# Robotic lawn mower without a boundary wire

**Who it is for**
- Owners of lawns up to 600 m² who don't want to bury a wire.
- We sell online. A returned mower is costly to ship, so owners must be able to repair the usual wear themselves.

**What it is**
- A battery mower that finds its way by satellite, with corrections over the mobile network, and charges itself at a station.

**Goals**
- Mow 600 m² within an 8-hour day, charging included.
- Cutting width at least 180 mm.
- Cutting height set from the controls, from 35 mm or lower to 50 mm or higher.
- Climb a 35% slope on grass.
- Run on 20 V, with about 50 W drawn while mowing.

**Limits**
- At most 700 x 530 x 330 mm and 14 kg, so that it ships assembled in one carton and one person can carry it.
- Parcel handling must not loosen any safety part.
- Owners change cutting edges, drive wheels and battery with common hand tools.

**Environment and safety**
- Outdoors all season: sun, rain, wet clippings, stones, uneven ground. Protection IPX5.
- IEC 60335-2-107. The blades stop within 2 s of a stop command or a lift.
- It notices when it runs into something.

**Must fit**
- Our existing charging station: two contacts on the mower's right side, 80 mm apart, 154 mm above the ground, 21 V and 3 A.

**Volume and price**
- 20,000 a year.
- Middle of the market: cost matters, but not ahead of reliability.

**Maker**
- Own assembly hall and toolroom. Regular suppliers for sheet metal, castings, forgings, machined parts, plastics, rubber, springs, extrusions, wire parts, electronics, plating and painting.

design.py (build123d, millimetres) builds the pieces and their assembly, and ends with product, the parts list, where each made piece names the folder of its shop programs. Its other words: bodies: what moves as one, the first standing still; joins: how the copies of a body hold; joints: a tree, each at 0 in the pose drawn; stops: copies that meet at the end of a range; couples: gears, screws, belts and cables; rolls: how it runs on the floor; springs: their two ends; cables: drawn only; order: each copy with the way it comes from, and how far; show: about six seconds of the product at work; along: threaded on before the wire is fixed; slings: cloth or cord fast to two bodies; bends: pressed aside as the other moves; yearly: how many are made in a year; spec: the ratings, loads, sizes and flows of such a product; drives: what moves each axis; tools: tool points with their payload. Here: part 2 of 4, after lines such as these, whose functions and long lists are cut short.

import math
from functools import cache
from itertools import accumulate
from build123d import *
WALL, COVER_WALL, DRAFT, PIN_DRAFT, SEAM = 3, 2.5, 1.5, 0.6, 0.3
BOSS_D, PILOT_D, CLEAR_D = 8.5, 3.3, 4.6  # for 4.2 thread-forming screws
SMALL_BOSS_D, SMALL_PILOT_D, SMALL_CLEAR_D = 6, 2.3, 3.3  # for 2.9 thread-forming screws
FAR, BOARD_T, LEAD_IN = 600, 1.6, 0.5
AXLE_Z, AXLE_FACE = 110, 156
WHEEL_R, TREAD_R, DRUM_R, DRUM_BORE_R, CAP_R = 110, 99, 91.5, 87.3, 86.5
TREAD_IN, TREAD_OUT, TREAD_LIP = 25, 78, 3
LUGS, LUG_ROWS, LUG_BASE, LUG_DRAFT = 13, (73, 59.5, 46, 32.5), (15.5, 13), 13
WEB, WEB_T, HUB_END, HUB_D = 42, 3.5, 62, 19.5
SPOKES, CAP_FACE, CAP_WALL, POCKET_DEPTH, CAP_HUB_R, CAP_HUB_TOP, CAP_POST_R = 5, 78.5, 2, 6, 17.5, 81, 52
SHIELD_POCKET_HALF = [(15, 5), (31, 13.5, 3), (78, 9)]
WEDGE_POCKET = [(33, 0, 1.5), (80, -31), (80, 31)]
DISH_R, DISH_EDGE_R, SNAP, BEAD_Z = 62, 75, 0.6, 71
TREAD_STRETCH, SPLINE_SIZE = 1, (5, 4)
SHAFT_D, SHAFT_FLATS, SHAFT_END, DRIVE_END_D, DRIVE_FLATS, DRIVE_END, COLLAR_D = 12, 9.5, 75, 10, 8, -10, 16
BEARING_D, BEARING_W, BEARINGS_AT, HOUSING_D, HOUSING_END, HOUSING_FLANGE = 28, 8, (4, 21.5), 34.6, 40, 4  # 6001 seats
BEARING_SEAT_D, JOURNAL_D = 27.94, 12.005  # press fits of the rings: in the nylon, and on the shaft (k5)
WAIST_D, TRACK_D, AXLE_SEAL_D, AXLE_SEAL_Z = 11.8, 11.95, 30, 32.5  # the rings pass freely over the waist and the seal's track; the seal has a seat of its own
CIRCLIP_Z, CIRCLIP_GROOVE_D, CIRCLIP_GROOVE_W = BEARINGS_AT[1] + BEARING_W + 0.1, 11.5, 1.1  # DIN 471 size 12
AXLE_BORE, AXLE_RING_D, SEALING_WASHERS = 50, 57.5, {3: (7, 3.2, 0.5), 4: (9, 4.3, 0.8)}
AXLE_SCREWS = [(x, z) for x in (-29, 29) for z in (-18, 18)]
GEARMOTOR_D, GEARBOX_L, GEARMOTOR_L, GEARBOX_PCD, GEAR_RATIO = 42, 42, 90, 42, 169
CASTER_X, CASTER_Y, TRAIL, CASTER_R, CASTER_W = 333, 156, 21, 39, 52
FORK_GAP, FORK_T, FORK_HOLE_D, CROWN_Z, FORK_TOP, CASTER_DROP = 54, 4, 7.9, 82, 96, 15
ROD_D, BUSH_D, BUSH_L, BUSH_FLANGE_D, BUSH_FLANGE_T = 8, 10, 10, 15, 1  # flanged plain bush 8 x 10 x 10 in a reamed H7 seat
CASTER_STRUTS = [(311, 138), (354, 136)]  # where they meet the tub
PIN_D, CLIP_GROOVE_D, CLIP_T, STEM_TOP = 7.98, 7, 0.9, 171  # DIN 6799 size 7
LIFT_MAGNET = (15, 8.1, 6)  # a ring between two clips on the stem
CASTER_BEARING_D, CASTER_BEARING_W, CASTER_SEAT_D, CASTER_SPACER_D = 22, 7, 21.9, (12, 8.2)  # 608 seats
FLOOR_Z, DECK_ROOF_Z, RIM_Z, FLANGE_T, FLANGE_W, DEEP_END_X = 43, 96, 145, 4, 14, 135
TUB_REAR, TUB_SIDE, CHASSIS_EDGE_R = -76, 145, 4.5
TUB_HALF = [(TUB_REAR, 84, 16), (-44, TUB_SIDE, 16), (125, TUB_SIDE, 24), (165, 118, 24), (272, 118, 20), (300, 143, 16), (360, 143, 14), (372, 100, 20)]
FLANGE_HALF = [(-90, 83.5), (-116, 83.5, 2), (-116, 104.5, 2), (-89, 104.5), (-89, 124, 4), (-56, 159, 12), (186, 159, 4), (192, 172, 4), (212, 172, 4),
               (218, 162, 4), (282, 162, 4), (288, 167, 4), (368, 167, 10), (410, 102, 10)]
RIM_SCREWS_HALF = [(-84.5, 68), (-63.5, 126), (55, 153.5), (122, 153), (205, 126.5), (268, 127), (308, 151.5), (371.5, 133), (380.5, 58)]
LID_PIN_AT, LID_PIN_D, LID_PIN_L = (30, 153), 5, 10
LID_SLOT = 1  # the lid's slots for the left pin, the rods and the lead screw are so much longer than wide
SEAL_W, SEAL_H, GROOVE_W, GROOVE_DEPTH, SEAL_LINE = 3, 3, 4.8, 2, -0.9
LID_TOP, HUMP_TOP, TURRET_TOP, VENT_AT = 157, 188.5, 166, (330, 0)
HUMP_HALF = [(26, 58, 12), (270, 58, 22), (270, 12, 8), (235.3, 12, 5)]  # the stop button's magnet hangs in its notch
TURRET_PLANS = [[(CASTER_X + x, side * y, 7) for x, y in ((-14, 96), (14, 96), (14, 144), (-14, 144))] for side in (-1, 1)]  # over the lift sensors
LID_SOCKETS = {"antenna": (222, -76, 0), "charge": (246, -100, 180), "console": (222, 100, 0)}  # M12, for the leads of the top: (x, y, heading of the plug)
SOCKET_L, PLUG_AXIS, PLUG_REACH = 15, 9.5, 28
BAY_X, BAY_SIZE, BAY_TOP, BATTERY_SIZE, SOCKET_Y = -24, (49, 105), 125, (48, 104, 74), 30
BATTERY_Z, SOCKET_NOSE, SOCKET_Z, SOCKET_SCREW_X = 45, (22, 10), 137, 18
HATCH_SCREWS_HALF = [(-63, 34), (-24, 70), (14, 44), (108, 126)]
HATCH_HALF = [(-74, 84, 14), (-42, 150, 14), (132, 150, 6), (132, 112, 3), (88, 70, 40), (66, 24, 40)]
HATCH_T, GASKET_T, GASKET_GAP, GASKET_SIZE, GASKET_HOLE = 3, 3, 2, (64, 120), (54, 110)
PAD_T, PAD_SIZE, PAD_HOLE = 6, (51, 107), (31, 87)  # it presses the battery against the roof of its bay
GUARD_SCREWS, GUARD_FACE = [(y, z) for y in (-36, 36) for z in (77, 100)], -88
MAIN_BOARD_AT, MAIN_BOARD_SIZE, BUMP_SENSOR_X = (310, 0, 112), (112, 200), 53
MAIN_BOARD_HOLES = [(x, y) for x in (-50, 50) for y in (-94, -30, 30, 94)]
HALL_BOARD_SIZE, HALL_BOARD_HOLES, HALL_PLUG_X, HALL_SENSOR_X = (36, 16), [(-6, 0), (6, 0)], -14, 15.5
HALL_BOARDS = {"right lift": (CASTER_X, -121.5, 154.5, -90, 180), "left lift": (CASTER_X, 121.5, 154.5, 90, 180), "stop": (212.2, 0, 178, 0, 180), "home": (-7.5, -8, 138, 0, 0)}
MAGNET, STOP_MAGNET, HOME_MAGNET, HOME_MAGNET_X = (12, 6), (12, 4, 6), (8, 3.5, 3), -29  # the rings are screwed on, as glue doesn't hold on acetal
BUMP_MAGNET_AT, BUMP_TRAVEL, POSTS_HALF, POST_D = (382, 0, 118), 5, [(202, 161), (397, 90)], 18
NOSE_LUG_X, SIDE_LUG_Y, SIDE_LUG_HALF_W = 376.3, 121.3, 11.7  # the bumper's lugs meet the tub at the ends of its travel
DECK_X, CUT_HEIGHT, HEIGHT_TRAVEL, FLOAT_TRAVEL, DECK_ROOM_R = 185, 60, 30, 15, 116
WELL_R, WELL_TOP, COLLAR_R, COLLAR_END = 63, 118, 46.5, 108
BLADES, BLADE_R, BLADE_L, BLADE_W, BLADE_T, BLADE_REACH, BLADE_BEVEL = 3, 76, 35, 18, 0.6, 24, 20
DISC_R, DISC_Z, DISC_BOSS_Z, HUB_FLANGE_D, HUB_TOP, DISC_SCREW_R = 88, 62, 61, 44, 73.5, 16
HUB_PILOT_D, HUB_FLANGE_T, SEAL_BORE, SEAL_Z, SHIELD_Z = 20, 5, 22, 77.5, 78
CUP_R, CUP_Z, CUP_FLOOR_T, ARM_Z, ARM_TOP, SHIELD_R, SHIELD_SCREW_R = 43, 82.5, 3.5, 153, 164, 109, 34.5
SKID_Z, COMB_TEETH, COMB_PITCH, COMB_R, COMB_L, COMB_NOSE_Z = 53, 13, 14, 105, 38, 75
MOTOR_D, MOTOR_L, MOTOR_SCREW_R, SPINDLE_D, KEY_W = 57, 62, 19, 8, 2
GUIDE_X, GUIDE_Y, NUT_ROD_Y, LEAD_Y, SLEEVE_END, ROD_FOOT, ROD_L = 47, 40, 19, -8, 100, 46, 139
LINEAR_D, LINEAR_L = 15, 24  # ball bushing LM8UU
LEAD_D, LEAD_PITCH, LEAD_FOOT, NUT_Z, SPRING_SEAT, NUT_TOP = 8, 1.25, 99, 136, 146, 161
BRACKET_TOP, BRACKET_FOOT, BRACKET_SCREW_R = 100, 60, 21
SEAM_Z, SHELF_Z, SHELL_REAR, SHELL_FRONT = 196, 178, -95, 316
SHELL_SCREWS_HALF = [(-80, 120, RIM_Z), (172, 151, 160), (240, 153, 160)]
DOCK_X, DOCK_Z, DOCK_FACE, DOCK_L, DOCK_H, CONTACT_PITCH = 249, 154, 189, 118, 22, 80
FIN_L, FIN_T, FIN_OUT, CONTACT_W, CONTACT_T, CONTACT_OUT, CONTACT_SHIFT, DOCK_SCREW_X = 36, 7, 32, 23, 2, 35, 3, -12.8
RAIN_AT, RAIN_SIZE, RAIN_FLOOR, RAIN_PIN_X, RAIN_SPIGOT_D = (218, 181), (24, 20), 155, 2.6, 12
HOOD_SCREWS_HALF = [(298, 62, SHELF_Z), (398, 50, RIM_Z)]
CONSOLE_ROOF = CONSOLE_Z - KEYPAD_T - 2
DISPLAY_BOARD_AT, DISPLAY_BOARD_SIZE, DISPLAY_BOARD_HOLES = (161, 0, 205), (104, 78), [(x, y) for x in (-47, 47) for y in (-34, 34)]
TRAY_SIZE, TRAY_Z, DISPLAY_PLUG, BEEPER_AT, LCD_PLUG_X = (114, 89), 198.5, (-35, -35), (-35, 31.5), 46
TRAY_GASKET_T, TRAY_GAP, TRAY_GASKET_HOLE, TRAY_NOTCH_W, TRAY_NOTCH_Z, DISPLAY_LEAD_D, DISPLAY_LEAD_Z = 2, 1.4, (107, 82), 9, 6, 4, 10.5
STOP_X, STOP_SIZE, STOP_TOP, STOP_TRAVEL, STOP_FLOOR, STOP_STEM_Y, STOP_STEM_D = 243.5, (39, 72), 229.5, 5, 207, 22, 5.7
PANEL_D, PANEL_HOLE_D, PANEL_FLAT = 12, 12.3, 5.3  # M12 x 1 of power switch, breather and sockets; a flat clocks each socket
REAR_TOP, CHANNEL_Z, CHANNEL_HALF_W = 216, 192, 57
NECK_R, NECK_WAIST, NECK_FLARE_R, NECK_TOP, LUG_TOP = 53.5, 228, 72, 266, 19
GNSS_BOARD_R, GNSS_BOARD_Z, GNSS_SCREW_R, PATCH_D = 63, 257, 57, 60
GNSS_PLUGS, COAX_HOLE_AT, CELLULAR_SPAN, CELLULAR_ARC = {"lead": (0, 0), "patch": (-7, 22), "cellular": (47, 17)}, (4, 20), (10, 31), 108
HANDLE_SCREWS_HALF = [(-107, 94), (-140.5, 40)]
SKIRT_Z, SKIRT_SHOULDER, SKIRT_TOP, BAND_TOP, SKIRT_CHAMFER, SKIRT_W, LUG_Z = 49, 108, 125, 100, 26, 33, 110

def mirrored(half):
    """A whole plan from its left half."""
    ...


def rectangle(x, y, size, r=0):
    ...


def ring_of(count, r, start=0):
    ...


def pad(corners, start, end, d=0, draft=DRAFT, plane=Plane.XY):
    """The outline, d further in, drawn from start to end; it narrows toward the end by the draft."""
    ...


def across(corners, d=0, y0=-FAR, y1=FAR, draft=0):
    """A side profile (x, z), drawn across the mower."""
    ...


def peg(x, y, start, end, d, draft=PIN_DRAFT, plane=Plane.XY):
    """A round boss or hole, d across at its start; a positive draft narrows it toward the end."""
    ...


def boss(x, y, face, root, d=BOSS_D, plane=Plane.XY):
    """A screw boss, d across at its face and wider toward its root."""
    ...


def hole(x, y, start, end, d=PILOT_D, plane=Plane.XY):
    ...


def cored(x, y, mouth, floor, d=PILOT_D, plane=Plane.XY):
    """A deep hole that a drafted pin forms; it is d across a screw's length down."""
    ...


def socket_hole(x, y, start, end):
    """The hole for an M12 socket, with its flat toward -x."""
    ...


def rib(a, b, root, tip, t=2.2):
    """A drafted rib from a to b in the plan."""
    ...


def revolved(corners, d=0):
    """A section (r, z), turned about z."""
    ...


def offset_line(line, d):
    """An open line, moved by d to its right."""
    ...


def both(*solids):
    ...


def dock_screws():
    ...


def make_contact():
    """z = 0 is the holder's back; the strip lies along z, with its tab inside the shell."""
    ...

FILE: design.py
@cache
def make_contact_holder():
    """z points out of the mower's flank."""
    with BuildPart() as holder:
        add(pad(rectangle(0, 0, (DOCK_L, DOCK_H), 9), 0, COVER_WALL, 0, 3))
        for s in (-1, 1):
            x = s * CONTACT_PITCH / 2
            base = pad(rectangle(x, 0, (FIN_L + 1, DOCK_H - 1.5), 9.5), 1, 13, 0, 4)
            fin = pad(rectangle(x, 0, (FIN_L, FIN_T + 1.4), 3), 1, FIN_OUT, 0, DRAFT) & across([(x - 20, -1), (x - 20, 16), (x - 11, FIN_OUT + 1), (x + 20, FIN_OUT + 1), (x + 20, -1)])
            add([base.fillet(4, base.faces().sort_by(Axis.Z)[-1].edges()), fin])
            add(pad(rectangle(x, 0, (FIN_L - 4, DOCK_H - 6.5), 7), 0, 9.5, 0, 6), mode=Mode.SUBTRACT)
            add(Pos(x + CONTACT_SHIFT, 0) * make_contact(), mode=Mode.SUBTRACT)
        add([boss(x, 0, 0, 10, SMALL_BOSS_D) for x in dock_screws()])
        add([cored(x, 0, 0, 23, SMALL_PILOT_D) for x in dock_screws()], mode=Mode.SUBTRACT)
    return holder.part


@cache
def make_rain_sensor():
    """z = 0 is the floor of the hood's pocket; +y points out."""
    with BuildPart() as sensor:
        add(pad(rectangle(0, 0, RAIN_SIZE, 9), 0, 15, 0.3))
        add(pad(rectangle(0, 6, (RAIN_SIZE[0] - 5, RAIN_SIZE[1] + 7), 7), 16, 2.5), mode=Mode.SUBTRACT)
        add(pad([(-4, 16), (7, 2.5), (20, 2.5), (20, 16)], -20, 20, 0, 0, Plane.YZ), mode=Mode.SUBTRACT)
        add(peg(0, 0, 0, -4, RAIN_SPIGOT_D - 0.05) - boss(0, 0, 0, -4, 9.2))
        add([hole(s * RAIN_PIN_X, 0, -1, 4, 2.55) for s in (-1, 1)], mode=Mode.SUBTRACT)
    return sensor.part


def drum_keys():
    """They hold the tread on; their outer flank is the lead-in"""
    middle = WEB + WEB_T / 2
    key = across([(DRUM_R - 2, middle - 1.5), (DRUM_R + 0.8, middle - 1.2), (DRUM_R + 0.9, middle), (DRUM_R - 2, middle + 5)], 0, -7, 7)
    return [Rot(Z=360 * (k + 0.25) / SPOKES) * key for k in range(SPOKES)]


def drum_splines(start, end, d=0, draft=PIN_DRAFT):
    """They drive the tread"""
    return [Rot(Z=360 * k / SPOKES) * pad(rectangle(DRUM_R + 0.5, 0, SPLINE_SIZE), start, end, d, draft) for k in range(SPOKES)]


def catch_windows(top):
    """The ways of the pins that form the cap's catches. The catches hold by a ramp, so that the cap can be prised off to reach the nut"""
    return [Rot(Z=360 * (k + 0.5) / SPOKES) * pad(rectangle(DRUM_BORE_R - 1.6, 0, (4.6, 15)), TREAD_IN - 1, top, 0, PIN_DRAFT) for k in range(SPOKES)]


@cache
def make_wheel():
    middle, ends = WEB + WEB_T / 2, (TREAD_IN, TREAD_OUT - TREAD_LIP)
    catch = [(DRUM_BORE_R + 1, BEAD_Z + 0.8), (DRUM_BORE_R, BEAD_Z + 0.8), (CAP_R + 0.1, BEAD_Z + 1.8), (DRUM_BORE_R, ends[1]), (DRUM_BORE_R + 1, ends[1])]
    with BuildPart() as wheel:
        add(revolved([(0, WEB), (DRUM_BORE_R - 0.2, WEB, 1.5), (DRUM_BORE_R, ends[0]), (DRUM_R - 0.3, ends[0]), (DRUM_R, middle), (DRUM_R - 0.4, ends[1]), (DRUM_BORE_R + 0.15, ends[1]),
                      (DRUM_BORE_R - 0.2, WEB + WEB_T, 1.5), (HUB_D / 2 + 0.3, WEB + WEB_T, 1.5), (HUB_D / 2, HUB_END), (0, HUB_END)]))
        add(catch_windows(BEAD_Z + 0.8), mode=Mode.SUBTRACT)
        with PolarLocations(0, SPOKES, 180 / SPOKES):
            add(across(catch, 0, -6, 6))
        add(drum_splines(middle, ends[0] + 2) + drum_splines(middle, ends[1] - 3))
        with PolarLocations(0, 2 * SPOKES, 90):
            add([rib((8, 0), (DRUM_BORE_R + 1, 0), middle, HUB_END - 1, 2.6), rib((23, 0), (DRUM_BORE_R + 1, 0), middle, ends[0] + 5, 2.6)])
        add(drum_keys())
        with BuildSketch(Plane.XY.offset(WEB)):
            Circle(TRACK_D / 2 + 0.05)
            Rectangle(SHAFT_D + 1, SHAFT_FLATS + 0.1, mode=Mode.INTERSECT)
        extrude(amount=HUB_END - WEB, mode=Mode.SUBTRACT)
        add([hole(x, y, WEB, WEB + WEB_T, 6.5) for x, y in ring_of(SPOKES, CAP_POST_R)], mode=Mode.SUBTRACT)
    return wheel.part


@cache
def make_tread():
    """A rubber tyre, stretched onto the drum; it slides along the splines and snaps over the keys."""
    lip, bore = TREAD_OUT - TREAD_LIP, DRUM_R - TREAD_STRETCH
    with BuildPart() as tread:
        add(revolved([(bore, TREAD_IN), (TREAD_R, TREAD_IN), (TREAD_R, TREAD_OUT), (DRUM_BORE_R + 0.1, TREAD_OUT), (DRUM_BORE_R + 0.1, lip), (bore, lip)]))
        lugs = []
        for row, z in enumerate(LUG_ROWS):
            size = (LUG_BASE[0] + 2, LUG_BASE[1] + 4) if row == 0 else LUG_BASE
            lug = pad(rectangle(0, z + 2 * (row == 0), size, 3.4), TREAD_R - 1.5, WHEEL_R - 0.05, 0, LUG_DRAFT, Plane.YZ).split(Plane.XY.offset(TREAD_OUT), Keep.BOTTOM)
            lugs += (Rot(Z=row % 2 * 180 / LUGS) * lug).solids()
        with PolarLocations(0, LUGS, 90):
            add(lugs)
        add(drum_keys() + drum_splines(TREAD_IN, lip - 2, -0.1, 0), mode=Mode.SUBTRACT)
    return tread.part


def cap_pockets(d=0):
    """The five shield pockets and the five wedges that leave the V spokes standing."""
    pockets = []
    for k in range(SPOKES):
        for plan, turn, depth in ((mirrored(SHIELD_POCKET_HALF), 180, POCKET_DEPTH if k else 2), (WEDGE_POCKET, 0, POCKET_DEPTH)):
            floor = CAP_FACE - depth
            dish = revolved([(CAP_HUB_R, CAP_FACE + 1), (CAP_HUB_R + 1.5, floor), (DISH_R, floor), (DISH_EDGE_R + 2, CAP_FACE + 1)], -d)
            pockets.append(Rot(Z=turn + 360 * k / SPOKES) * (pad(plan, CAP_FACE + 0.5, floor - d - 0.5, -0.85 * d, 16) & dish))
    return pockets


@cache
def make_wheel_cap():
    under, seat, crest = CAP_FACE - CAP_WALL, WEB + WEB_T, CAP_R + SNAP + 0.1
    with BuildPart() as cap:
        add(revolved([(0, under + 2), (CAP_HUB_R - 2.3, under + 2), (CAP_HUB_R - 2, under), (CAP_R - 2.2, under), (CAP_R - 2, BEAD_Z - 2), (CAP_R - 0.2, BEAD_Z - 2), (crest, BEAD_Z - 0.3),
                      (crest, BEAD_Z + 0.7), (CAP_R - 0.1, BEAD_Z + 1.8), (CAP_R, CAP_FACE - 0.6),
                      (CAP_R - 0.6, CAP_FACE), (CAP_HUB_R, CAP_FACE), (CAP_HUB_R - 0.4, CAP_HUB_TOP - 0.5, 1.2), (0, CAP_HUB_TOP)]))
        add([pocket & hole(0, 0, 60, under + 1, 2 * CAP_R) for pocket in cap_pockets(CAP_WALL)])
        add(cap_pockets(), mode=Mode.SUBTRACT)
        add([boss(x, y, seat, under - POCKET_DEPTH + 1, 8) for x, y in ring_of(SPOKES, CAP_POST_R)])
        add([peg(x, y, seat, seat - 2.5, 6.3, 2) for x, y in ring_of(SPOKES, CAP_POST_R)])  # they clock the cap in the web
        add([peg(x, y, seat - 2.5, under - POCKET_DEPTH, 4) for x, y in ring_of(SPOKES, CAP_POST_R)], mode=Mode.SUBTRACT)
    return cap.part


def caster_body(d=0):
    """Half a caster wheel, from its middle plane."""
    side = CASTER_W / 2 - d
    return revolved([(0, 0), (CASTER_R - d, 0), (CASTER_R - 0.4 - d, 10, 40), (CASTER_R - 4.5 - d, side, 7 - d), (0, side)])


@cache
def make_caster_half():
    side, seat = CASTER_W / 2, CASTER_SEAT_D / 2
    floor = side - CASTER_BEARING_W
    with BuildPart() as half:
        add(caster_body())
        add(caster_body(COVER_WALL), mode=Mode.SUBTRACT)
        add([boss(0, 0, 0, floor - 1, 19), boss(0, 0, floor - COVER_WALL, side - 1, CASTER_SEAT_D + 5), peg(0, 0, side, side + 0.7, 28, 30)])
        add([boss(0, s * 28, 0, side - 1, 6.5) for s in (-1, 1)])
        add(peg(0, 28, 0, -2.5, 3, 1))  # pin into the other half
        add(revolved([(0, 0), (6.8, 0), (6.6, floor), (seat, floor), (seat, floor + 2.8), (seat + 0.04, side), (seat + LEAD_IN, side + 0.7), (0, side + 0.7)]), mode=Mode.SUBTRACT)
        add([boss(0, -28, -1, side + 1, 3.05), peg(0, 28, side + 1, 2, 3.6)], mode=Mode.SUBTRACT)
    return half.part


# Chassis


@cache
def tub_body(d=0):
    with BuildPart() as body:
        add(pad(mirrored(TUB_HALF), RIM_Z + d, FLOOR_Z + d, d, 1.2))
        fillet(body.faces().sort_by(Axis.Z)[0].edges(), CHASSIS_EDGE_R - d)
        add([pad(rectangle(DEEP_END_X + 200, 0, (400, 400)), FLOOR_Z - 5, DECK_ROOF_Z + d, -d), peg(DECK_X, 0, FLOOR_Z - 5, DECK_ROOF_Z + d, 2 * (DECK_ROOM_R + 1.5 + d), DRAFT),
             peg(DECK_X, 0, DECK_ROOF_Z - 6, WELL_TOP + d, 2 * (WELL_R + d), DRAFT), pad(rectangle(BAY_X, 0, BAY_SIZE, 4), FLOOR_Z - 5, BAY_TOP + d, -d - 1.2, 0.8)], mode=Mode.SUBTRACT)
    return body.part


def guide_rods():
    return [(GUIDE_X, y) for y in (-GUIDE_Y, GUIDE_Y, NUT_ROD_Y)]


def hall_place(name):
    x, y, z, heading, roll = HALL_BOARDS[name]
    return Pos(x, y, z) * Rot(Z=heading) * Rot(X=roll)


def hall_screws(*names):
    return [tuple((hall_place(name) * Pos(*at)).position) for name in names for at in HALL_BOARD_HOLES]


def socket_screws():
    return [(BAY_X + s * SOCKET_SCREW_X, SOCKET_Y) for s in (-1, 1)]


def main_board_screws():
    return [(MAIN_BOARD_AT[0] + x, y) for x, y in MAIN_BOARD_HOLES]


def bracket_screws():
    return [(GUIDE_X + x, LEAD_Y + y) for x, y in ring_of(3, BRACKET_SCREW_R, 60)]


def bush_bore(x, y, low, high, seat, length, draft):
    """A bore with a seat for a bush at each end."""
    half = [(0, low), (seat / 2 + length * math.tan(math.radians(draft)), low), (seat / 2, low + length), (seat / 3 + 1.4, low + length)]
    return revolved([*half, (half[-1][0] - 0.2, (low + high) / 2), *[(r, low + high - z) for r, z in reversed(half)]]).moved(Pos(x, y))


def caster_bore(moulded):
    """It is cored under size from both ends, and reamed through in one pass."""
    low, high, r = FORK_TOP + BUSH_FLANGE_T, RIM_Z, BUSH_D / 2
    mouth, middle = (r - 0.4, r - 0.65) if moulded else (r, r)
    half = [(0, low), (r + 0.3, low), (mouth, low + 0.3 + r - mouth)]
    return revolved([*half, *[(middle, (low + high) / 2)] * moulded, *[(u, low + high - z) for u, z in reversed(half)]]).moved(Pos(CASTER_X, CASTER_Y))


def rod_seat(x, y, top):
    """A guide rod is pressed into it."""
    r = ROD_D / 2 - 0.04
    return revolved([(0, ROD_FOOT), (r, ROD_FOOT), (r, top - 1.5), (r + LEAD_IN, top), (0, top)]).moved(Pos(x, y))


@cache
def make_tub(moulded=False):
    under, floor, roof, bay_roof = RIM_Z - FLANGE_T, FLOOR_Z + WALL, DECK_ROOF_Z + WALL, BAY_TOP + WALL
    on_bay = [*hall_screws("home"), *[(x, y, SOCKET_Z) for x, y in socket_screws()]]
    bumper_stop = POSTS_HALF[0][0] + SIDE_LUG_HALF_W + BUMP_TRAVEL + 1
    wall_y, plan, towers = TUB_SIDE - 2.5, mirrored(TUB_HALF), mirrored(SHELL_SCREWS_HALF[1:])
    gussets = [((x, 116.5), (x, 160)) for x in (186, bumper_stop, 254)] + [((370.5, y), (408, y)) for y in (24, 72)]
    handle_gusset = across([(-115, under + 1), (-115, under - 5.2), (SHELL_REAR, under - 5.2), (-60, under - 36), (-60, under + 1)])
    with BuildPart() as tub:
        add(tub_body())
        add(pad(mirrored(FLANGE_HALF), RIM_Z, under, 0, 2))
        add(pad(plan, under + 1, under - 2.5, -4.8, 3) - hole(0, AXLE_Z, -FAR, FAR, AXLE_RING_D + 6, Plane.XZ))  # band under the seal's groove
        add(both(*[rib((-115, y), (-60, y), under + 1, under - 37, 3.2) & handle_gusset for y in (85.4, 102.6)]))
        add(both(boss(0, AXLE_Z, -AXLE_FACE, -wall_y, AXLE_RING_D, Plane.XZ), *[boss(x, AXLE_Z + z, -AXLE_FACE, -wall_y, BOSS_D + 2.5, Plane.XZ) for x, z in AXLE_SCREWS]))
        add([boss(y, z, GUARD_FACE, TUB_REAR + 2.5, BOSS_D, Plane.YZ) for y, z in GUARD_SCREWS])
        add([boss(x, y, under - 13, under + 1) for x, y in mirrored(RIM_SCREWS_HALF)])
        add(both(boss(CASTER_X, CASTER_Y, FORK_TOP + BUSH_FLANGE_T, under + 1, 16.5), *[rib(foot, (CASTER_X, CASTER_Y), under + 1, roof + 1, 3.4) for foot in CASTER_STRUTS],
                 *[rib(a, b, under + 1, under - 13, 2.6) for a, b in gussets], rib((bumper_stop, 116), (bumper_stop, 132), under - 12, LUG_Z - 4, 2.3),
                 peg(*LID_PIN_AT, RIM_Z, RIM_Z + WALL, LID_PIN_D), peg(*LID_PIN_AT, RIM_Z + WALL, RIM_Z + LID_PIN_L, LID_PIN_D - 0.1, 10)))
        add([boss(x, y, z, RIM_Z - 1, 13.5) for x, y, z in towers])
        add([tub_body(WALL), *[peg(x, y, under, z - FLANGE_T, 9.2) for x, y, z in towers]], mode=Mode.SUBTRACT)
        add(peg(DECK_X, 0, COLLAR_END, WELL_TOP + 1, 2 * (COLLAR_R + WALL), -0.5))  # collar of the bellows
        add([boss(x, y, floor + 20, floor - 1, 14) for x, y in guide_rods()] + [boss(x, y, BRACKET_FOOT, floor - 1) for x, y in bracket_screws()]
            + [boss(x, y, floor + 13, floor - 1) for x, y in mirrored(HATCH_SCREWS_HALF)] + [boss(x, y, MAIN_BOARD_AT[2], roof - 1, SMALL_BOSS_D) for x, y in main_board_screws()]
            + [boss(x, y, z, bay_roof - 1, SMALL_BOSS_D) for x, y, z in on_bay])
        add(both(*[rib((x, BAY_SIZE[1] / 2 + 3), (x, 141), floor - 1, floor + 14) for x in (-40, -8)], rib((-50, 105), (116, 105), floor - 1, floor + 11),
                 *[rib((x, 66), (x, 115.5), roof - 1, roof + 8) for x in (170, 210, 250)], *[rib((BAY_X - 25, y), (BAY_X + 25, y), BAY_TOP + 1, BATTERY_Z + BATTERY_SIZE[2]) for y in (12, 46)]))
        add(pad(plan, RIM_Z, RIM_Z - GROOVE_DEPTH, SEAL_LINE - GROOVE_W / 2, 0) - pad(plan, RIM_Z, RIM_Z - GROOVE_DEPTH, SEAL_LINE + GROOVE_W / 2, 0), mode=Mode.SUBTRACT)
        add(both(peg(0, AXLE_Z, -AXLE_FACE, -wall_y + 2.5, AXLE_BORE, 0.6, Plane.XZ), *[cored(x, AXLE_Z + z, -AXLE_FACE, -AXLE_FACE + 13, PILOT_D, Plane.XZ) for x, z in AXLE_SCREWS])
            + [cored(y, z, GUARD_FACE, GUARD_FACE + 13, PILOT_D, Plane.YZ) for y, z in GUARD_SCREWS]
            + [peg(DECK_X, 0, COLLAR_END, WELL_TOP + 4, 2 * COLLAR_R, -0.6), pad(rectangle(BAY_X, SOCKET_Y, SOCKET_NOSE, 2), BAY_TOP, bay_roof + 1, -0.2, 1)]
            + both(caster_bore(moulded))
            + [cored(x, y, RIM_Z, under - 11) for x, y in mirrored(RIM_SCREWS_HALF)]
            + [hole(x, y, under, RIM_Z + 20, CLEAR_D) for x, y, *_ in mirrored([*SHELL_SCREWS_HALF, HOOD_SCREWS_HALF[1], *POSTS_HALF, HANDLE_SCREWS_HALF[0]])]
            + [rod_seat(x, y, floor + 20) for x, y in guide_rods()] + [cored(x, y, BRACKET_FOOT, floor) for x, y in bracket_screws()]
            + [cored(x, y, FLOOR_Z, floor + 10.5) for x, y in mirrored(HATCH_SCREWS_HALF)] + [cored(x, y, MAIN_BOARD_AT[2], roof, SMALL_PILOT_D) for x, y in main_board_screws()]
            + [cored(x, y, z, bay_roof - 0.5, SMALL_PILOT_D) for x, y, z in on_bay], mode=Mode.SUBTRACT)
    return tub.part


@cache
def lid_body(d=0):
    blocks = [(mirrored(TUB_HALF), RIM_Z - d, LID_TOP), (mirrored(HUMP_HALF), LID_TOP - 7, HUMP_TOP), *[(plan, RIM_Z - d, TURRET_TOP) for plan in TURRET_PLANS]]
    with BuildPart() as body:
        for plan, foot, top in blocks:
            block = pad(plan, foot, top - d, d, 2.5)
            add(block.fillet(CHASSIS_EDGE_R - d, block.faces().sort_by(Axis.Z)[-1].edges()))
    return body.part


def rod_socket(x, y, mouth, d):
    """A funnel leads the end of a rod into it. It is a slot across the mower, d wide: its flanks bear the deck's overhang, and the right pin alone places the lid sideways."""
    roof = HUMP_TOP - WALL
    with BuildPart() as socket:
        for r, z in ((d / 2 + 1.7, mouth), (d / 2 + (roof - mouth) / 114, mouth + 2.2), (d / 2, roof)):
            with BuildSketch(Plane((x, y, z))):
                SlotCenterToCenter(LID_SLOT, 2 * r, rotation=90)
        loft(ruled=True)
    return socket.part

@cache
def make_lid():
    roof, stop, ceiling = HUMP_TOP - WALL, ARM_TOP + FLOAT_TRAVEL, LID_TOP - WALL
    sockets = [(x, y, z, ROD_D + 0.1) for (x, y), z in zip(guide_rods(), (stop, stop, ARM_Z))] + [(GUIDE_X, LEAD_Y, stop, 6.4)]  # their faces are the stops
    hung = [(x, y, z, top) for name, top in (("right lift", TURRET_TOP), ("left lift", TURRET_TOP), ("stop", HUMP_TOP)) for x, y, z in hall_screws(name)]
    pin_x, pin_y = LID_PIN_AT
    with BuildPart() as lid:
        add([lid_body(), pad(mirrored(TUB_HALF), RIM_Z, RIM_Z + WALL, 0.5 - FLANGE_W, 2)])
        add(lid_body(WALL), mode=Mode.SUBTRACT)
        add([boss(x, y, z, roof + 1, d + 6.4) for x, y, z, d in sockets] + [boss(x, y, z, top - 2, SMALL_BOSS_D) for x, y, z, top in hung])
        add(both(*[rib((x, 57), (x, 114 if x > 150 else 140), ceiling + 1, ceiling - 4) for x in (40, 100, 180)], rib((282, 45), (368, 45), ceiling + 1, ceiling - 4)))
        add([rod_socket(*socket) for socket in sockets] + [cored(x, y, z, top - 1.7, SMALL_PILOT_D) for x, y, z, top in hung]
            + [hole(x, y, RIM_Z, RIM_Z + WALL, CLEAR_D) for x, y in mirrored(RIM_SCREWS_HALF)] + both(hole(CASTER_X, CASTER_Y, RIM_Z, RIM_Z + WALL, BUSH_FLANGE_D + 2))
            + [hole(pin_x, -pin_y, RIM_Z, RIM_Z + WALL, LID_PIN_D + 0.1), pad(rectangle(pin_x, pin_y, (LID_PIN_D + 0.1, LID_PIN_D + LID_SLOT), 2.4), RIM_Z, RIM_Z + WALL, 0, 0)]
            + [socket_hole(x, y, ceiling, LID_TOP) for x, y, _ in LID_SOCKETS.values()] + [hole(*VENT_AT, ceiling, LID_TOP, PANEL_HOLE_D)], mode=Mode.SUBTRACT)
    return lid.part


@cache
def make_rim_seal():
    with BuildPart() as seal:
        add(pad(mirrored(TUB_HALF), 0, SEAL_H, SEAL_LINE - SEAL_W / 2, 0))
        add(pad(mirrored(TUB_HALF), 0, SEAL_H, SEAL_LINE + SEAL_W / 2, 0), mode=Mode.SUBTRACT)
    return seal.part


@cache
def make_hatch():
    """The battery hatch, which is also the skid plate; z = 0 is its underside."""
    top, gasket_hole = HATCH_T + GASKET_GAP, rectangle(BAY_X, 0, GASKET_HOLE, 4)
    with BuildPart() as hatch:
        add(pad(mirrored(HATCH_HALF), HATCH_T, 0, 0, 3))
        add([peg(x, y, HATCH_T, top, 8, 3) for x, y in mirrored(HATCH_SCREWS_HALF)])
        add(pad(gasket_hole, HATCH_T, top - 0.3, 0.1, 0) - pad(gasket_hole, HATCH_T, top, 1.3, 0))  # locates gasket and pad
        add([hole(x, y, 0, top, CLEAR_D) for x, y in mirrored(HATCH_SCREWS_HALF)], mode=Mode.SUBTRACT)
    return hatch.part


def make_frame(size, opening, r, thickness):
    with BuildPart() as frame:
        with BuildSketch():
            RectangleRounded(*size, r)
            RectangleRounded(*opening, 4, mode=Mode.SUBTRACT)
        extrude(amount=thickness)
    return frame.part


def make_hatch_gasket():
    return make_frame(GASKET_SIZE, GASKET_HOLE, 9, GASKET_T)


def make_battery_pad():
    return make_frame(PAD_SIZE, PAD_HOLE, 5, PAD_T)


TRAY_H, TRAY_GASKET_SIZE = CONSOLE_ROOF - TRAY_GAP - TRAY_Z, [side + 1 for side in TRAY_SIZE]


def make_tray_gasket():
    return make_frame(TRAY_GASKET_SIZE, TRAY_GASKET_HOLE, 6.5, TRAY_GASKET_T)


def tray_notch(d, y0, y1, top):
    """The notch for the grommet of the display's lead, d further in."""
    x, half = DISPLAY_PLUG[0], TRAY_NOTCH_W / 2 - d
    flare = (top - TRAY_NOTCH_Z - d) * math.tan(math.radians(5))
    return across([(x + half + flare, top), (x + half, TRAY_NOTCH_Z + d, 3), (x - half, TRAY_NOTCH_Z + d, 3), (x - half - flare, top)], 0, y0, y1)


@cache
def make_display_tray():
    with BuildPart() as tray:
        add(pad(rectangle(0, 0, TRAY_SIZE, 6), TRAY_H, 0))
        add(pad(rectangle(0, 0, TRAY_SIZE, 6), TRAY_H, 2, 2), mode=Mode.SUBTRACT)
        add([boss(x, y, DISPLAY_BOARD_AT[2] - TRAY_Z, 1, SMALL_BOSS_D + 0.6) for x, y in DISPLAY_BOARD_HOLES])
        add([tray_notch(0, -50, -35, TRAY_H)] + [hole(x, y, 0, TRAY_H, SMALL_CLEAR_D) for x, y in DISPLAY_BOARD_HOLES], mode=Mode.SUBTRACT)
    return tray.part


@cache
def make_display_grommet():
    """It drops into the tray's notch, and the gasket presses it home. A knife cut from the top lets the lead into its bore, and is drawn shut"""
    outer, inner = -TRAY_SIZE[1] / 2, 2.3 - TRAY_SIZE[1] / 2
    with BuildPart() as grommet:
        add([tray_notch(-0.3, outer, inner, TRAY_H), tray_notch(-1.5, outer - 1.4, outer, TRAY_H), tray_notch(-1.5, inner, inner + 1.4, TRAY_H)])
        add(hole(DISPLAY_PLUG[0], DISPLAY_LEAD_Z, 35, 50, DISPLAY_LEAD_D - 0.4, Plane.XZ), mode=Mode.SUBTRACT)
    return grommet.part


# Axle units


@cache
def make_axle_housing(moulded=False):
    """The seats of the bearings and the seal are moulded under size, with draft, and bored."""
    (first, second), r = BEARINGS_AT, BEARING_SEAT_D / 2
    mouth, floor = (r - 0.2, r - 0.4) if moulded else (r, r)
    with BuildPart() as housing:
        add(pad(rectangle(0, 0, (70, 59), 9), 0, HOUSING_FLANGE, 0, 2))
        add(peg(0, 0, HOUSING_END, 1, HOUSING_D - 0.7, -0.55))
        with PolarLocations(0, 4):
            add(across([(16, 3), (28, 3), (16, 24)], 0, -1.2, 1.2) & rib((0, 0), (40, 0), 3, 25, 2.3))
        lead_in, step = 0.8 + 1.6 * (r - mouth), AXLE_SEAL_D / 2 - r
        add(revolved([(0, 0), (r + LEAD_IN, 0), (mouth, lead_in), (floor, first + BEARING_W), (r - 1.2, first + BEARING_W), (r - 1.05, second), (floor, second), (mouth, AXLE_SEAL_Z - lead_in),
                      (r + 0.3, AXLE_SEAL_Z), (floor + step, AXLE_SEAL_Z), (mouth + step, HOUSING_END - lead_in), (r + step + LEAD_IN, HOUSING_END), (0, HOUSING_END)]), mode=Mode.SUBTRACT)
        add(hole(0, 0, 0, 1.5, 56.2) - hole(0, 0, 0, 1.5, 50.6), mode=Mode.SUBTRACT)  # O-ring 51 x 2
        add([hole(x, y, 0, HOUSING_FLANGE, CLEAR_D) for x, y in AXLE_SCREWS] + [hole(x, y, 0, HOUSING_FLANGE, 3.4) for x, y in ring_of(4, GEARBOX_PCD / 2, 45)], mode=Mode.SUBTRACT)
    return housing.part


SHAFT_PROFILE = [(DRIVE_END_D / 2 - 0.5, DRIVE_END), (DRIVE_END_D / 2, DRIVE_END + 0.5), (DRIVE_END_D / 2, 1), (COLLAR_D / 2, 1), (COLLAR_D / 2, BEARINGS_AT[0]), (JOURNAL_D / 2, BEARINGS_AT[0]),
                 (JOURNAL_D / 2, CIRCLIP_Z + 0.3), (TRACK_D / 2, CIRCLIP_Z + 0.8), (TRACK_D / 2, HUB_END - 0.5), (TRACK_D / 2 - 0.4, HUB_END - 0.1), (4, HUB_END - 0.1),
                 (4, SHAFT_END - 0.8), (3.2, SHAFT_END)]  # M8 at the wheel's end
SHAFT_WAIST = [(JOURNAL_D / 2, BEARINGS_AT[1]), (WAIST_D / 2, BEARINGS_AT[1] - 1), (WAIST_D / 2, BEARINGS_AT[0] + BEARING_W + 1), (JOURNAL_D / 2, BEARINGS_AT[0] + BEARING_W)]


@cache
def make_wheel_shaft():
    with BuildPart() as shaft:
        add(revolved([(0, DRIVE_END), *SHAFT_PROFILE, (0, SHAFT_END)]))
        add(revolved([*SHAFT_WAIST, (COLLAR_D, SHAFT_WAIST[-1][1]), (COLLAR_D, SHAFT_WAIST[0][1])]), mode=Mode.SUBTRACT)
        with Locations((0, 0, CIRCLIP_Z)):
            add(hole(0, 0, 0, CIRCLIP_GROOVE_W, COLLAR_D) - hole(0, 0, 0, CIRCLIP_GROOVE_W, CIRCLIP_GROOVE_D), mode=Mode.SUBTRACT)
        for flats, start, end in ((SHAFT_FLATS, WEB, HUB_END), (DRIVE_FLATS, DRIVE_END, 0)):
            with BuildSketch(Plane.XY.offset(start)):
                with Locations((0, flats / 2 + 5), (0, -flats / 2 - 5)):
                    Rectangle(20, 10)
            extrude(amount=end - start, mode=Mode.SUBTRACT)
    return shaft.part


# Casters; x = 0 is the swivel axis, z = 0 the ground


@cache
def make_caster_fork(moulded=False):
    """The hole for the stem is moulded under size, and drilled."""
    stem = cored(0, 0, FORK_TOP, CROWN_Z, FORK_HOLE_D - 0.6) if moulded else hole(0, 0, CROWN_Z, FORK_TOP, FORK_HOLE_D)
    side = [(-TRAIL - 14.5, CROWN_Z + FORK_T), (-TRAIL - 13, CASTER_R - 11, 11), (-TRAIL + 9, CASTER_R - 11, 11), (14, CROWN_Z - 8, 10), (14.5, CROWN_Z + FORK_T)]
    with BuildPart() as fork:
        add(pad(rectangle(-10, 0, (80, FORK_GAP + 2 * FORK_T)), CROWN_Z + FORK_T, 20, -0.4, 0.55))
        add(across(side), mode=Mode.INTERSECT)
        add(pad(rectangle(-10, 0, (90, FORK_GAP)), 20, CROWN_Z, -0.3, 0.55), mode=Mode.SUBTRACT)
        add([boss(0, 0, FORK_TOP, CROWN_Z + 1, 15), rib((0, -29), (0, 29), CROWN_Z + 1, FORK_TOP - 3, 2.6), rib((0, 0), (-32, 0), CROWN_Z + 1, FORK_TOP - 4, 2.6)])
        add([stem, hole(-TRAIL, CASTER_R, -40, 40, FORK_HOLE_D, Plane.XZ)], mode=Mode.SUBTRACT)
    return fork.part


def pin_profile(length, grooves=()):
    """A headed pin from under its head at z = 0, with the grooves for its E-clips. The knurl that grips the fork is drawn plain"""
    r = PIN_D / 2
    waists = [corner for z in grooves for corner in ((r, z), (CLIP_GROOVE_D / 2, z), (CLIP_GROOVE_D / 2, z + CLIP_GROOVE_W), (r, z + CLIP_GROOVE_W))]
    return [(0, -2.5), (6, -2.5), (6.5, -2), (6.5, 0), (r, 0), *waists, (r, length - 0.6), (r - 0.6, length), (0, length)]


CLIP_GROOVE_W, STEM_L, DROP_GROOVE = CLIP_T + 0.05, STEM_TOP - CROWN_Z, RIM_Z + BUSH_FLANGE_T + CASTER_DROP - CROWN_Z
STEM_GROOVES = (DROP_GROOVE, DROP_GROOVE + CLIP_GROOVE_W + LIFT_MAGNET[2])
AXLE_HEAD_Y = FORK_GAP / 2 + FORK_T + 0.1
PIN_L, PIN_GROOVE = 2 * AXLE_HEAD_Y + 4, 2 * AXLE_HEAD_Y


def make_caster_stem():
    with BuildPart() as stem:
        add(revolved(pin_profile(STEM_L, STEM_GROOVES)))
    return stem.part


def make_caster_axle():
    with BuildPart() as axle:
        add(revolved(pin_profile(PIN_L, [PIN_GROOVE])))
    return axle.part


# Cutting deck; x = 0 is the spindle's axis, z = 0 the ground


@cache
def make_motor_cup():
    floor, plate, back = CUP_Z + CUP_FLOOR_T, ARM_Z + WALL, GUIDE_X - DECK_X
    arm = mirrored([(back - 13.5, GUIDE_Y + 11.5, 11), (back + 14, GUIDE_Y + 11.5, 20), (0, CUP_R)])
    with BuildPart() as cup:
        add([revolved([(0, SEAL_Z), (13.8, SEAL_Z), (14, CUP_Z), (CUP_R, CUP_Z, 1), (CUP_R + 0.9, plate), (0, plate)]), pad(arm, plate, ARM_Z, 0, 2)])
        add(both(boss(back, GUIDE_Y, SLEEVE_END, plate, 20), boss(back, GUIDE_Y, ARM_TOP, plate, 21), rib((back + 6, GUIDE_Y), (-20, 36.5), plate - 1, ARM_TOP, 2.6),
                 rib((back + 6, GUIDE_Y - 4), (-41, 8), plate - 1, ARM_TOP, 2.6),
                 rib((back + 6, GUIDE_Y), (back + 60, GUIDE_Y), plate, 130, 2.8) & across([(back, 131), (back + 60, ARM_Z), (back + 60, plate), (back, plate)])))
        add(boss(back, LEAD_Y, ARM_TOP, plate - 1, 25))  # cap over the float spring
        add(revolved([(0, floor), (CUP_R - WALL, floor, 1), (CUP_R - WALL + 1.1, ARM_TOP + 1), (0, ARM_TOP + 1)]), mode=Mode.SUBTRACT)
        with PolarLocations(0, 4, 45):
            add(boss(SHIELD_SCREW_R, 0, floor + 13, floor - 1) + rib((SHIELD_SCREW_R, 0), (CUP_R - 1, 0), floor - 1, floor + 12))
        add([bush_bore(back, s * GUIDE_Y, SLEEVE_END, ARM_TOP, LINEAR_D + 0.05, LINEAR_L, 0.55) for s in (-1, 1)]  # the bushings are lined up on mandrels, and glued
            + [hole(back, NUT_ROD_Y, ARM_Z, plate, 16.5), hole(0, 0, SEAL_Z, floor, SEAL_BORE)]
            + [revolved([(0, ARM_Z), (10.3, ARM_Z), (10, NUT_TOP), (LEAD_D / 2 + 0.7, NUT_TOP), (LEAD_D / 2 + 0.7, ARM_TOP), (0, ARM_TOP)]).moved(Pos(back, LEAD_Y))]
            + [cored(x, y, CUP_Z, floor + 10.5) for x, y in ring_of(4, SHIELD_SCREW_R, 45)] + [hole(x, y, CUP_Z, floor, 4.5) for x, y in ring_of(4, MOTOR_SCREW_R)], mode=Mode.SUBTRACT)
    return cup.part


def comb_tooth(x, y):
    """A skid behind a ramp."""
    side = [(x, SHIELD_Z + 1), (x + 0.4, SKID_Z, 2), (x + 7, SKID_Z, 8), (x + COMB_L, COMB_NOSE_Z), (x + COMB_L + 0.1, SHIELD_Z + 1)]
    return across(side) & rib((x - 5, y), (x + COMB_L + 5, y), SHIELD_Z + 1, SKID_Z - 1, 2.8)


@cache
def make_shield():
    """Its wall and its comb reach below blades and screws. The comb lets the grass in, keeps a finger out, and lifts the deck over a hump."""
    top, mouth = SHIELD_Z + COVER_WALL, (COMB_TEETH - 1) * COMB_PITCH
    teeth = [(math.sqrt(COMB_R**2 - y**2), y) for y in (k * COMB_PITCH - mouth / 2 for k in range(COMB_TEETH))]
    brim = [(50, -mouth / 2 - 2.5), *[(x + COMB_L + 2, y + 2.5 * y / (mouth / 2)) for x, y in teeth], (50, mouth / 2 + 2.5)]
    with BuildPart() as shield:
        add(revolved([(25, SHIELD_Z), (25, top), (SHIELD_R + 0.4, top), (SHIELD_R, SKID_Z, 1), (SHIELD_R - 2.3, SKID_Z, 1), (SHIELD_R - 2.7, SHIELD_Z, 1)]))
        add(pad(rectangle(SHIELD_R, 0, (SHIELD_R + 20, mouth)), SKID_Z - 1, SHIELD_Z, 0, 0), mode=Mode.SUBTRACT)
        add([pad(brim, top, SHIELD_Z, 0, 2), *[comb_tooth(x, y) for x, y in teeth]])
        add([peg(x, y, top, CUP_Z, 8, 3) for x, y in ring_of(4, SHIELD_SCREW_R, 45)])
        add([hole(x, y, SHIELD_Z, CUP_Z, CLEAR_D) for x, y in ring_of(4, SHIELD_SCREW_R, 45)], mode=Mode.SUBTRACT)
    return shield.part


CUFF_R, CUFF_T, FOLD_T, FOLD_R = COLLAR_R + WALL + 1, 2.4, 0.8, 0.9
FOLDS, FOLD_Z, FOLD_STEP, FOLD_CORNERS = 7, 85, 3.1, (65, 38)  # the flanks of an outer and an inner fold would meet at these radii
FOOT_R, FOOT_T = (38.7, 46), 1.4  # the foot lies on the shield, whose four spacers centre it
FOOT_Z, FOOT_BEAD_R, FOOT_BEAD_H, FOOT_BEAD_W = SHIELD_Z + COVER_WALL + FOOT_T / 2, 40.5, 1.3, (1.6, 0.4)
BELLOWS_LINE = [*[(r, FOOT_Z) for r in FOOT_R], *[(FOLD_CORNERS[k % 2], FOLD_Z + k * FOLD_STEP) for k in range(FOLDS)], (CUFF_R, COLLAR_END - 1.5), (CUFF_R, WELL_TOP - 0.5)]


def bellows_side(side):
    """The outer (1) or inner (-1) face of the bellows in section. Its folds are thin and deep, so that the deck sinks to its lowest cut by its own weight."""
    foot, thin, cuff = (offset_line(BELLOWS_LINE, side * t / 2) for t in (FOOT_T, FOLD_T, CUFF_T))
    return [*foot[:2], *[(r, z, FOLD_R + side * (-1) ** k * FOLD_T / 2) for k, (r, z) in enumerate(thin[2:-2])], *cuff[-2:]]


@cache
def make_bellows():
    """EPDM of 50 Shore A. The shield presses the bead on its foot against the motor cup."""
    (root, crest), face = FOOT_BEAD_W, FOOT_Z + FOOT_T / 2
    with BuildPart() as bellows:
        add(revolved(bellows_side(1) + bellows_side(-1)[::-1]))
        add(revolved([(FOOT_BEAD_R + w / 2, face + h) for w, h in ((-root, 0), (root, 0), (crest, FOOT_BEAD_H), (-crest, FOOT_BEAD_H))]))
    return bellows.part


HUB_PROFILE = [(HUB_PILOT_D / 2 - 0.55, DISC_Z), (HUB_PILOT_D / 2 - 0.05, DISC_Z + 0.5), (HUB_PILOT_D / 2 - 0.05, DISC_Z + WALL), (HUB_FLANGE_D / 2, DISC_Z + WALL),
               (HUB_FLANGE_D / 2, DISC_Z + WALL + HUB_FLANGE_T), (HUB_PILOT_D / 2, DISC_Z + WALL + HUB_FLANGE_T), (HUB_PILOT_D / 2, HUB_TOP - 0.5), (HUB_PILOT_D / 2 - 0.5, HUB_TOP)]
KEYWAY_TO = SPINDLE_D / 2 + 1  # DIN 6885, key 2 x 2


@cache
def make_hub():
    with BuildPart() as hub:
        add(revolved([(SPINDLE_D / 2, DISC_Z), *HUB_PROFILE, (SPINDLE_D / 2, HUB_TOP)]))
        with BuildSketch(Plane.XY.offset(DISC_Z)):
            Rectangle(KEYWAY_TO, KEY_W, align=(Align.MIN, Align.CENTER))
            with PolarLocations(DISC_SCREW_R, BLADES, 60):
                Circle(2)  # M4
        extrude(amount=HUB_TOP - DISC_Z, mode=Mode.SUBTRACT)
    return hub.part


@cache
def make_disc():
    top = DISC_Z + WALL
    with BuildPart() as disc:
        add(revolved([(HUB_PILOT_D / 2, DISC_Z), (DISC_R, DISC_Z), (DISC_R - 0.2, top + 4), (DISC_R - 2.4, top + 4), (DISC_R - 2.6, top, 1), (HUB_PILOT_D / 2, top)]))
        with PolarLocations(0, 2 * BLADES):
            add(rib((HUB_FLANGE_D / 2 + 2, 0), (DISC_R - 1, 0), top - 1, top + 3.5))
        add([peg(x, y, DISC_BOSS_Z, DISC_BOSS_Z + 11, 11, 1) for x, y in ring_of(BLADES, BLADE_R)])
        add([hole(x, y, DISC_BOSS_Z, DISC_BOSS_Z + 9.2, 5) for x, y in ring_of(BLADES, BLADE_R)]
            + [hole(x, y, DISC_Z, top, 4.5) for x, y in ring_of(BLADES, DISC_SCREW_R, 60)], mode=Mode.SUBTRACT)
    return disc.part


BLADE_HOLE_D, SHOULDER_D, SHOULDER_L, BLADE_SCREW_L, RELIEF_D, RELIEF_L = 6.3, 6, 1, 8, 3, 1.4


@cache
def make_blade():
    """The pivot is the origin; both long edges are bevelled."""
    land = BLADE_T / math.tan(math.radians(BLADE_BEVEL))
    with BuildPart() as blade:
        with BuildSketch():
            with Locations((BLADE_REACH - BLADE_L / 2, 0)):
                RectangleRounded(BLADE_L, BLADE_W, BLADE_T)
            Circle(BLADE_HOLE_D / 2, mode=Mode.SUBTRACT)
        extrude(amount=BLADE_T)
        add(both(pad([(BLADE_W / 2, 0), (BLADE_W / 2, BLADE_T), (BLADE_W / 2 - land, BLADE_T)], -BLADE_L, BLADE_L, 0, 0, Plane.YZ)), mode=Mode.SUBTRACT)
    return blade.part


def blade_screw_profile(shank_d, relieved=False):
    """z = 0 is the shoulder's face."""
    r = shank_d / 2
    neck = [(RELIEF_D / 2, 0), (RELIEF_D / 2, RELIEF_L), (r, RELIEF_L)] if relieved else [(r, 0)]
    return [(0, -SHOULDER_L - 3), (4.2, -SHOULDER_L - 3), (4.8, -SHOULDER_L - 2.4), (4.8, -SHOULDER_L), (SHOULDER_D / 2, -SHOULDER_L), (SHOULDER_D / 2, 0), *neck, (r, BLADE_SCREW_L - 0.5),
            (r - 0.5, BLADE_SCREW_L), (0, BLADE_SCREW_L)]


def make_blade_screw():
    with BuildPart() as screw:
        add(revolved(blade_screw_profile(4, True)))  # M4
        with BuildSketch(Plane.XY.offset(-SHOULDER_L - 3)):
            RegularPolygon(1.5, 6, major_radius=False)
        extrude(amount=2, mode=Mode.SUBTRACT)
    return screw.part


def make_guide_rod():
    with BuildPart() as rod:
        Cylinder(ROD_D / 2, ROD_L, align=(Align.CENTER, Align.CENTER, Align.MIN))
        chamfer(rod.edges().filter_by(GeomType.CIRCLE), LEAD_IN)
    return rod.part


@cache
def make_height_nut(moulded=False):
    """The lead screw's axis is the origin; the sleeve runs on the third rod, and the arm carries the magnet of the home sensor. Their two bores are moulded under size, and drilled."""
    rod, plate, seat, bore = NUT_ROD_Y - LEAD_Y, SPRING_SEAT - WALL, SPRING_SEAT - HOME_MAGNET[2], cored if moulded else hole
    with BuildPart() as nut:
        add(pad([(-9.7, -9.7, 9), (9.7, -9.7, 9), (7.4, rod + 7.4, 6.5), (-7.4, rod + 7.4, 6.5)], plate, SPRING_SEAT, 0, 1))
        add([boss(0, y, end, plate, 13.4) for y, ends in ((0, (NUT_TOP, NUT_Z)), (rod, (ARM_Z, NUT_Z - 16))) for end in ends])
        add([rib((x, 3), (x, rod - 3), plate + 1, NUT_Z, 2.6) for x in (-4, 4)])
        add([pad(rectangle(HOME_MAGNET_X / 2 - 6, 0, (-HOME_MAGNET_X, 12), 5.5), plate, SPRING_SEAT, 0, 1), peg(HOME_MAGNET_X, 0, plate, plate - 1.8, 11, 3),
             boss(HOME_MAGNET_X, 0, NUT_Z, plate, SMALL_BOSS_D)])
        add([boss(HOME_MAGNET_X, 0, seat, SPRING_SEAT, HOME_MAGNET[0] + 0.3), cored(HOME_MAGNET_X, 0, seat, NUT_Z, SMALL_PILOT_D)], mode=Mode.SUBTRACT)
        add([bore(0, 0, NUT_TOP, NUT_Z, LEAD_D - 1.6 * moulded), bore(0, rod, ARM_Z, NUT_Z - 16, ROD_D + 0.2 - 0.5 * moulded)], mode=Mode.SUBTRACT)
    return nut.part


@cache
def make_height_bracket():
    """The motor's axis is the origin."""
    feet = ring_of(3, BRACKET_SCREW_R, 60)
    with BuildPart() as bracket:
        add(boss(0, 0, BRACKET_TOP, BRACKET_FOOT, 31))
        with PolarLocations(0, 3, 60):
            add(pad(rectangle(BRACKET_SCREW_R - 5, 0, (20, 11), 4), BRACKET_FOOT, BRACKET_FOOT + WALL, 0, 1))
        add(peg(0, 0, BRACKET_FOOT, BRACKET_TOP - WALL, 26.1), mode=Mode.SUBTRACT)
        add([hole(0, 0, BRACKET_TOP - 4, BRACKET_TOP, 11.4)] + [hole(x, 0, BRACKET_TOP - 4, BRACKET_TOP, 3.3) for x in (-8.5, 8.5)]
            + [hole(x, y, BRACKET_FOOT, BRACKET_FOOT + WALL, CLEAR_D) for x, y in feet], mode=Mode.SUBTRACT)
    return bracket.part


FLOAT_SPRING = dict(wire=1, outer=16.4, active_coils=8, free_length=32, fitted_length=NUT_TOP - SPRING_SEAT)  # carries two fifths of the deck
BUTTON_SPRING = dict(wire=0.7, outer=9.6, active_coils=6, free_length=30, fitted_length=STOP_TOP - 2 - STOP_FLOOR)


def make_tube(outer, bore, length):
    with BuildPart() as tube:
        with BuildSketch():
            Circle(outer / 2)
            Circle(bore / 2, mode=Mode.SUBTRACT)
        extrude(amount=length)
    return tube.part


def make_float_spring():
    """The room that the coil fills"""
    return make_tube(FLOAT_SPRING["outer"], FLOAT_SPRING["outer"] - 2 * FLOAT_SPRING["wire"], FLOAT_SPRING["fitted_length"])


def make_button_spring():
    """The room that the coil fills"""
    return make_tube(BUTTON_SPRING["outer"], BUTTON_SPRING["outer"] - 2 * BUTTON_SPRING["wire"], BUTTON_SPRING["fitted_length"])


# Boards


def make_board(size, holes):
    with BuildPart() as board:
        with BuildSketch():
            RectangleRounded(*size, 2) if len(size) == 2 else Circle(size[0])
            with Locations(*holes):
                Circle(1.6, mode=Mode.SUBTRACT)
        extrude(amount=BOARD_T)
    return board.part


def make_main_board():
    return make_board(MAIN_BOARD_SIZE, MAIN_BOARD_HOLES)


def make_display_board():
    return make_board(DISPLAY_BOARD_SIZE, DISPLAY_BOARD_HOLES)


def make_positioning_board():
    return make_board([GNSS_BOARD_R], [*ring_of(4, GNSS_SCREW_R, 45), COAX_HOLE_AT])


def make_hall_board():
    return make_board(HALL_BOARD_SIZE, HALL_BOARD_HOLES)


# Bought parts


def make_turned(*section):
    with BuildPart() as part:
        add(revolved(section))
    return part.part


def make_screw(d, length, head_d, head_h, tip):
    """A pan head with a cross recess."""
    with BuildPart() as screw:
        add(revolved([(0, -length), (d / 2 - tip / 2, -length), (d / 2, tip - length), (d / 2, 0), (head_d / 2, 0), (head_d / 2, 0.55 * head_h), (0.32 * head_d, head_h), (0, head_h)]))
        with BuildSketch(Plane.XY.offset(head_h)):
            Rectangle(head_d / 2, d / 5)
            Rectangle(d / 5, head_d / 2)
        extrude(amount=-head_h / 2, mode=Mode.SUBTRACT)
    return screw.part


def make_tapping_screw(d, length):
    return make_screw(d, length, 1.9 * d, 0.83 * d, 0.8 * d)


def make_pan_screw(d, length):
    return make_screw(d, length, {3: 5.6, 4: 8}[d], {3: 2.4, 4: 3.1}[d], 0.5)


def make_lock_nut():
    with BuildPart() as nut:
        with BuildSketch():
            RegularPolygon(6.5, 6, major_radius=False)
        extrude(amount=6.8)
        add(peg(0, 0, 6.8, 9.2, 12.2, 20))
        add(hole(0, 0, 0, 9.2, 8), mode=Mode.SUBTRACT)
    return nut.part


def make_panel_nut():
    with BuildPart() as nut:
        with BuildSketch():
            RegularPolygon(7.5, 6, major_radius=False)
            Circle(PANEL_D / 2, mode=Mode.SUBTRACT)
        extrude(amount=3)
    return nut.part


def make_e_clip():
    with BuildPart() as clip:
        with BuildSketch():
            Circle(7)
            Circle(CLIP_GROOVE_D / 2, mode=Mode.SUBTRACT)
            Rectangle(8, 5.8, align=(Align.MIN, Align.CENTER), mode=Mode.SUBTRACT)
        extrude(amount=CLIP_T)
    return clip.part


def make_circlip():
    with BuildPart() as clip:
        with BuildSketch():
            with Locations((-0.3, 0)):
                Circle(7.5)
            with Locations((7.5, 0)):
                RectangleRounded(3.4, 7.4, 1.5)
            Circle(CIRCLIP_GROOVE_D / 2, mode=Mode.SUBTRACT)
            Rectangle(10, 1.2, align=(Align.MIN, Align.CENTER), mode=Mode.SUBTRACT)
        extrude(amount=1)
    return clip.part


def make_o_ring(bore, cord):
    with BuildPart() as ring:
        Torus((bore + cord) / 2, cord / 2)
    return ring.part


def make_bush():
    """z = 0 is the back of its flange. Its outside is drawn as it is sold, over size, and its bore as it is when pressed in."""
    r = BUSH_D / 2 + 0.03
    return make_turned((ROD_D / 2 + 0.04, BUSH_FLANGE_T), (BUSH_FLANGE_D / 2, BUSH_FLANGE_T), (BUSH_FLANGE_D / 2, 0), (r, 0), (r, BUSH_FLANGE_T - BUSH_L), (ROD_D / 2 + 0.04, BUSH_FLANGE_T - BUSH_L))


def make_magnet(d, t):
    return make_turned((0, 0), (d / 2, 0), (d / 2, t), (0, t))


def make_lip_seal(shaft, bore):
    """Its rubber rim is 0.2 over the bore's size (ISO 6194); the lip is drawn as it lies on the shaft."""
    return make_turned((bore / 2 + 0.1, 0), (bore / 2 + 0.1, 7), (shaft / 2 + 1, 7), (shaft / 2, 3), (shaft / 2 + 1, 2.5), (shaft / 2 + 2, 5.5), (bore / 2 - 1.5, 5.5), (bore / 2 - 1.5, 0))


def make_battery_socket():
    """z = 0 is the underside of its flange. It goes in from above, and the pack is pushed onto its rectangular nose."""
    with BuildPart() as socket:
        with BuildSketch():
            RectangleRounded(2 * SOCKET_SCREW_X + 8, SOCKET_NOSE[1] + 3, 2)
            with GridLocations(2 * SOCKET_SCREW_X, 0, 2, 1):
                Circle(SMALL_CLEAR_D / 2, mode=Mode.SUBTRACT)
        extrude(amount=2)
        with BuildSketch():
            RectangleRounded(*SOCKET_NOSE, 2)
        extrude(amount=BATTERY_Z + BATTERY_SIZE[2] - 7 - SOCKET_Z)
        chamfer(socket.faces().sort_by(Axis.Z)[0].edges(), 1.2)
    return socket.part


def make_panel_socket():
    """z = 0 is the face of its flange, with its sealing ring. It goes in from inside, so that its lead passes no hole."""
    with BuildPart() as socket:
        add(revolved([(0, -9), (5.5, -9), (5.5, -3), (9, -3), (9, 0), (PANEL_D / 2, 0), (PANEL_D / 2, SOCKET_L), (4.2, SOCKET_L), (4.2, SOCKET_L - 8), (0, SOCKET_L - 8)]))
        add(pad(rectangle(-PANEL_FLAT - 1, 0, (2, PANEL_D)), 0, SOCKET_L, 0, 0), mode=Mode.SUBTRACT)
    return socket.part


def make_angled_plug():
    """z = 0 is the tip of its socket; the lead leaves along +x."""
    with BuildPart() as plug:
        add(revolved([(PANEL_D / 2, -8), (7.5, -8), (7.5, 3), (6.5, 3), (6.5, PLUG_AXIS + 6, 3), (0, PLUG_AXIS + 6), (0, -7), (4.1, -7), (4.1, 0), (PANEL_D / 2, 0)]))
        add(peg(0, PLUG_AXIS, 0, PLUG_REACH, 10.5, 2.5, Plane.YZ))
    return plug.part


def make_cellular_antenna():
    """A flexible strip, as it lies stuck on the inside of the neck; z = 0 is the neck's foot."""
    foot, waist = COVER_WALL, NECK_WAIST - CHANNEL_Z + COVER_WALL / 4
    wall = [(NECK_R - COVER_WALL - 0.8 * (waist - z) / (waist - foot), z) for z in CELLULAR_SPAN]
    with BuildPart() as strip:
        with BuildSketch(Plane.XZ.rotated((0, 0, -CELLULAR_ARC / 2))):
            Polygon(*wall, *[(r - 0.3, z) for r, z in reversed(wall)], align=None)
        revolve(axis=Axis.Z, revolution_arc=CELLULAR_ARC)
    return strip.part
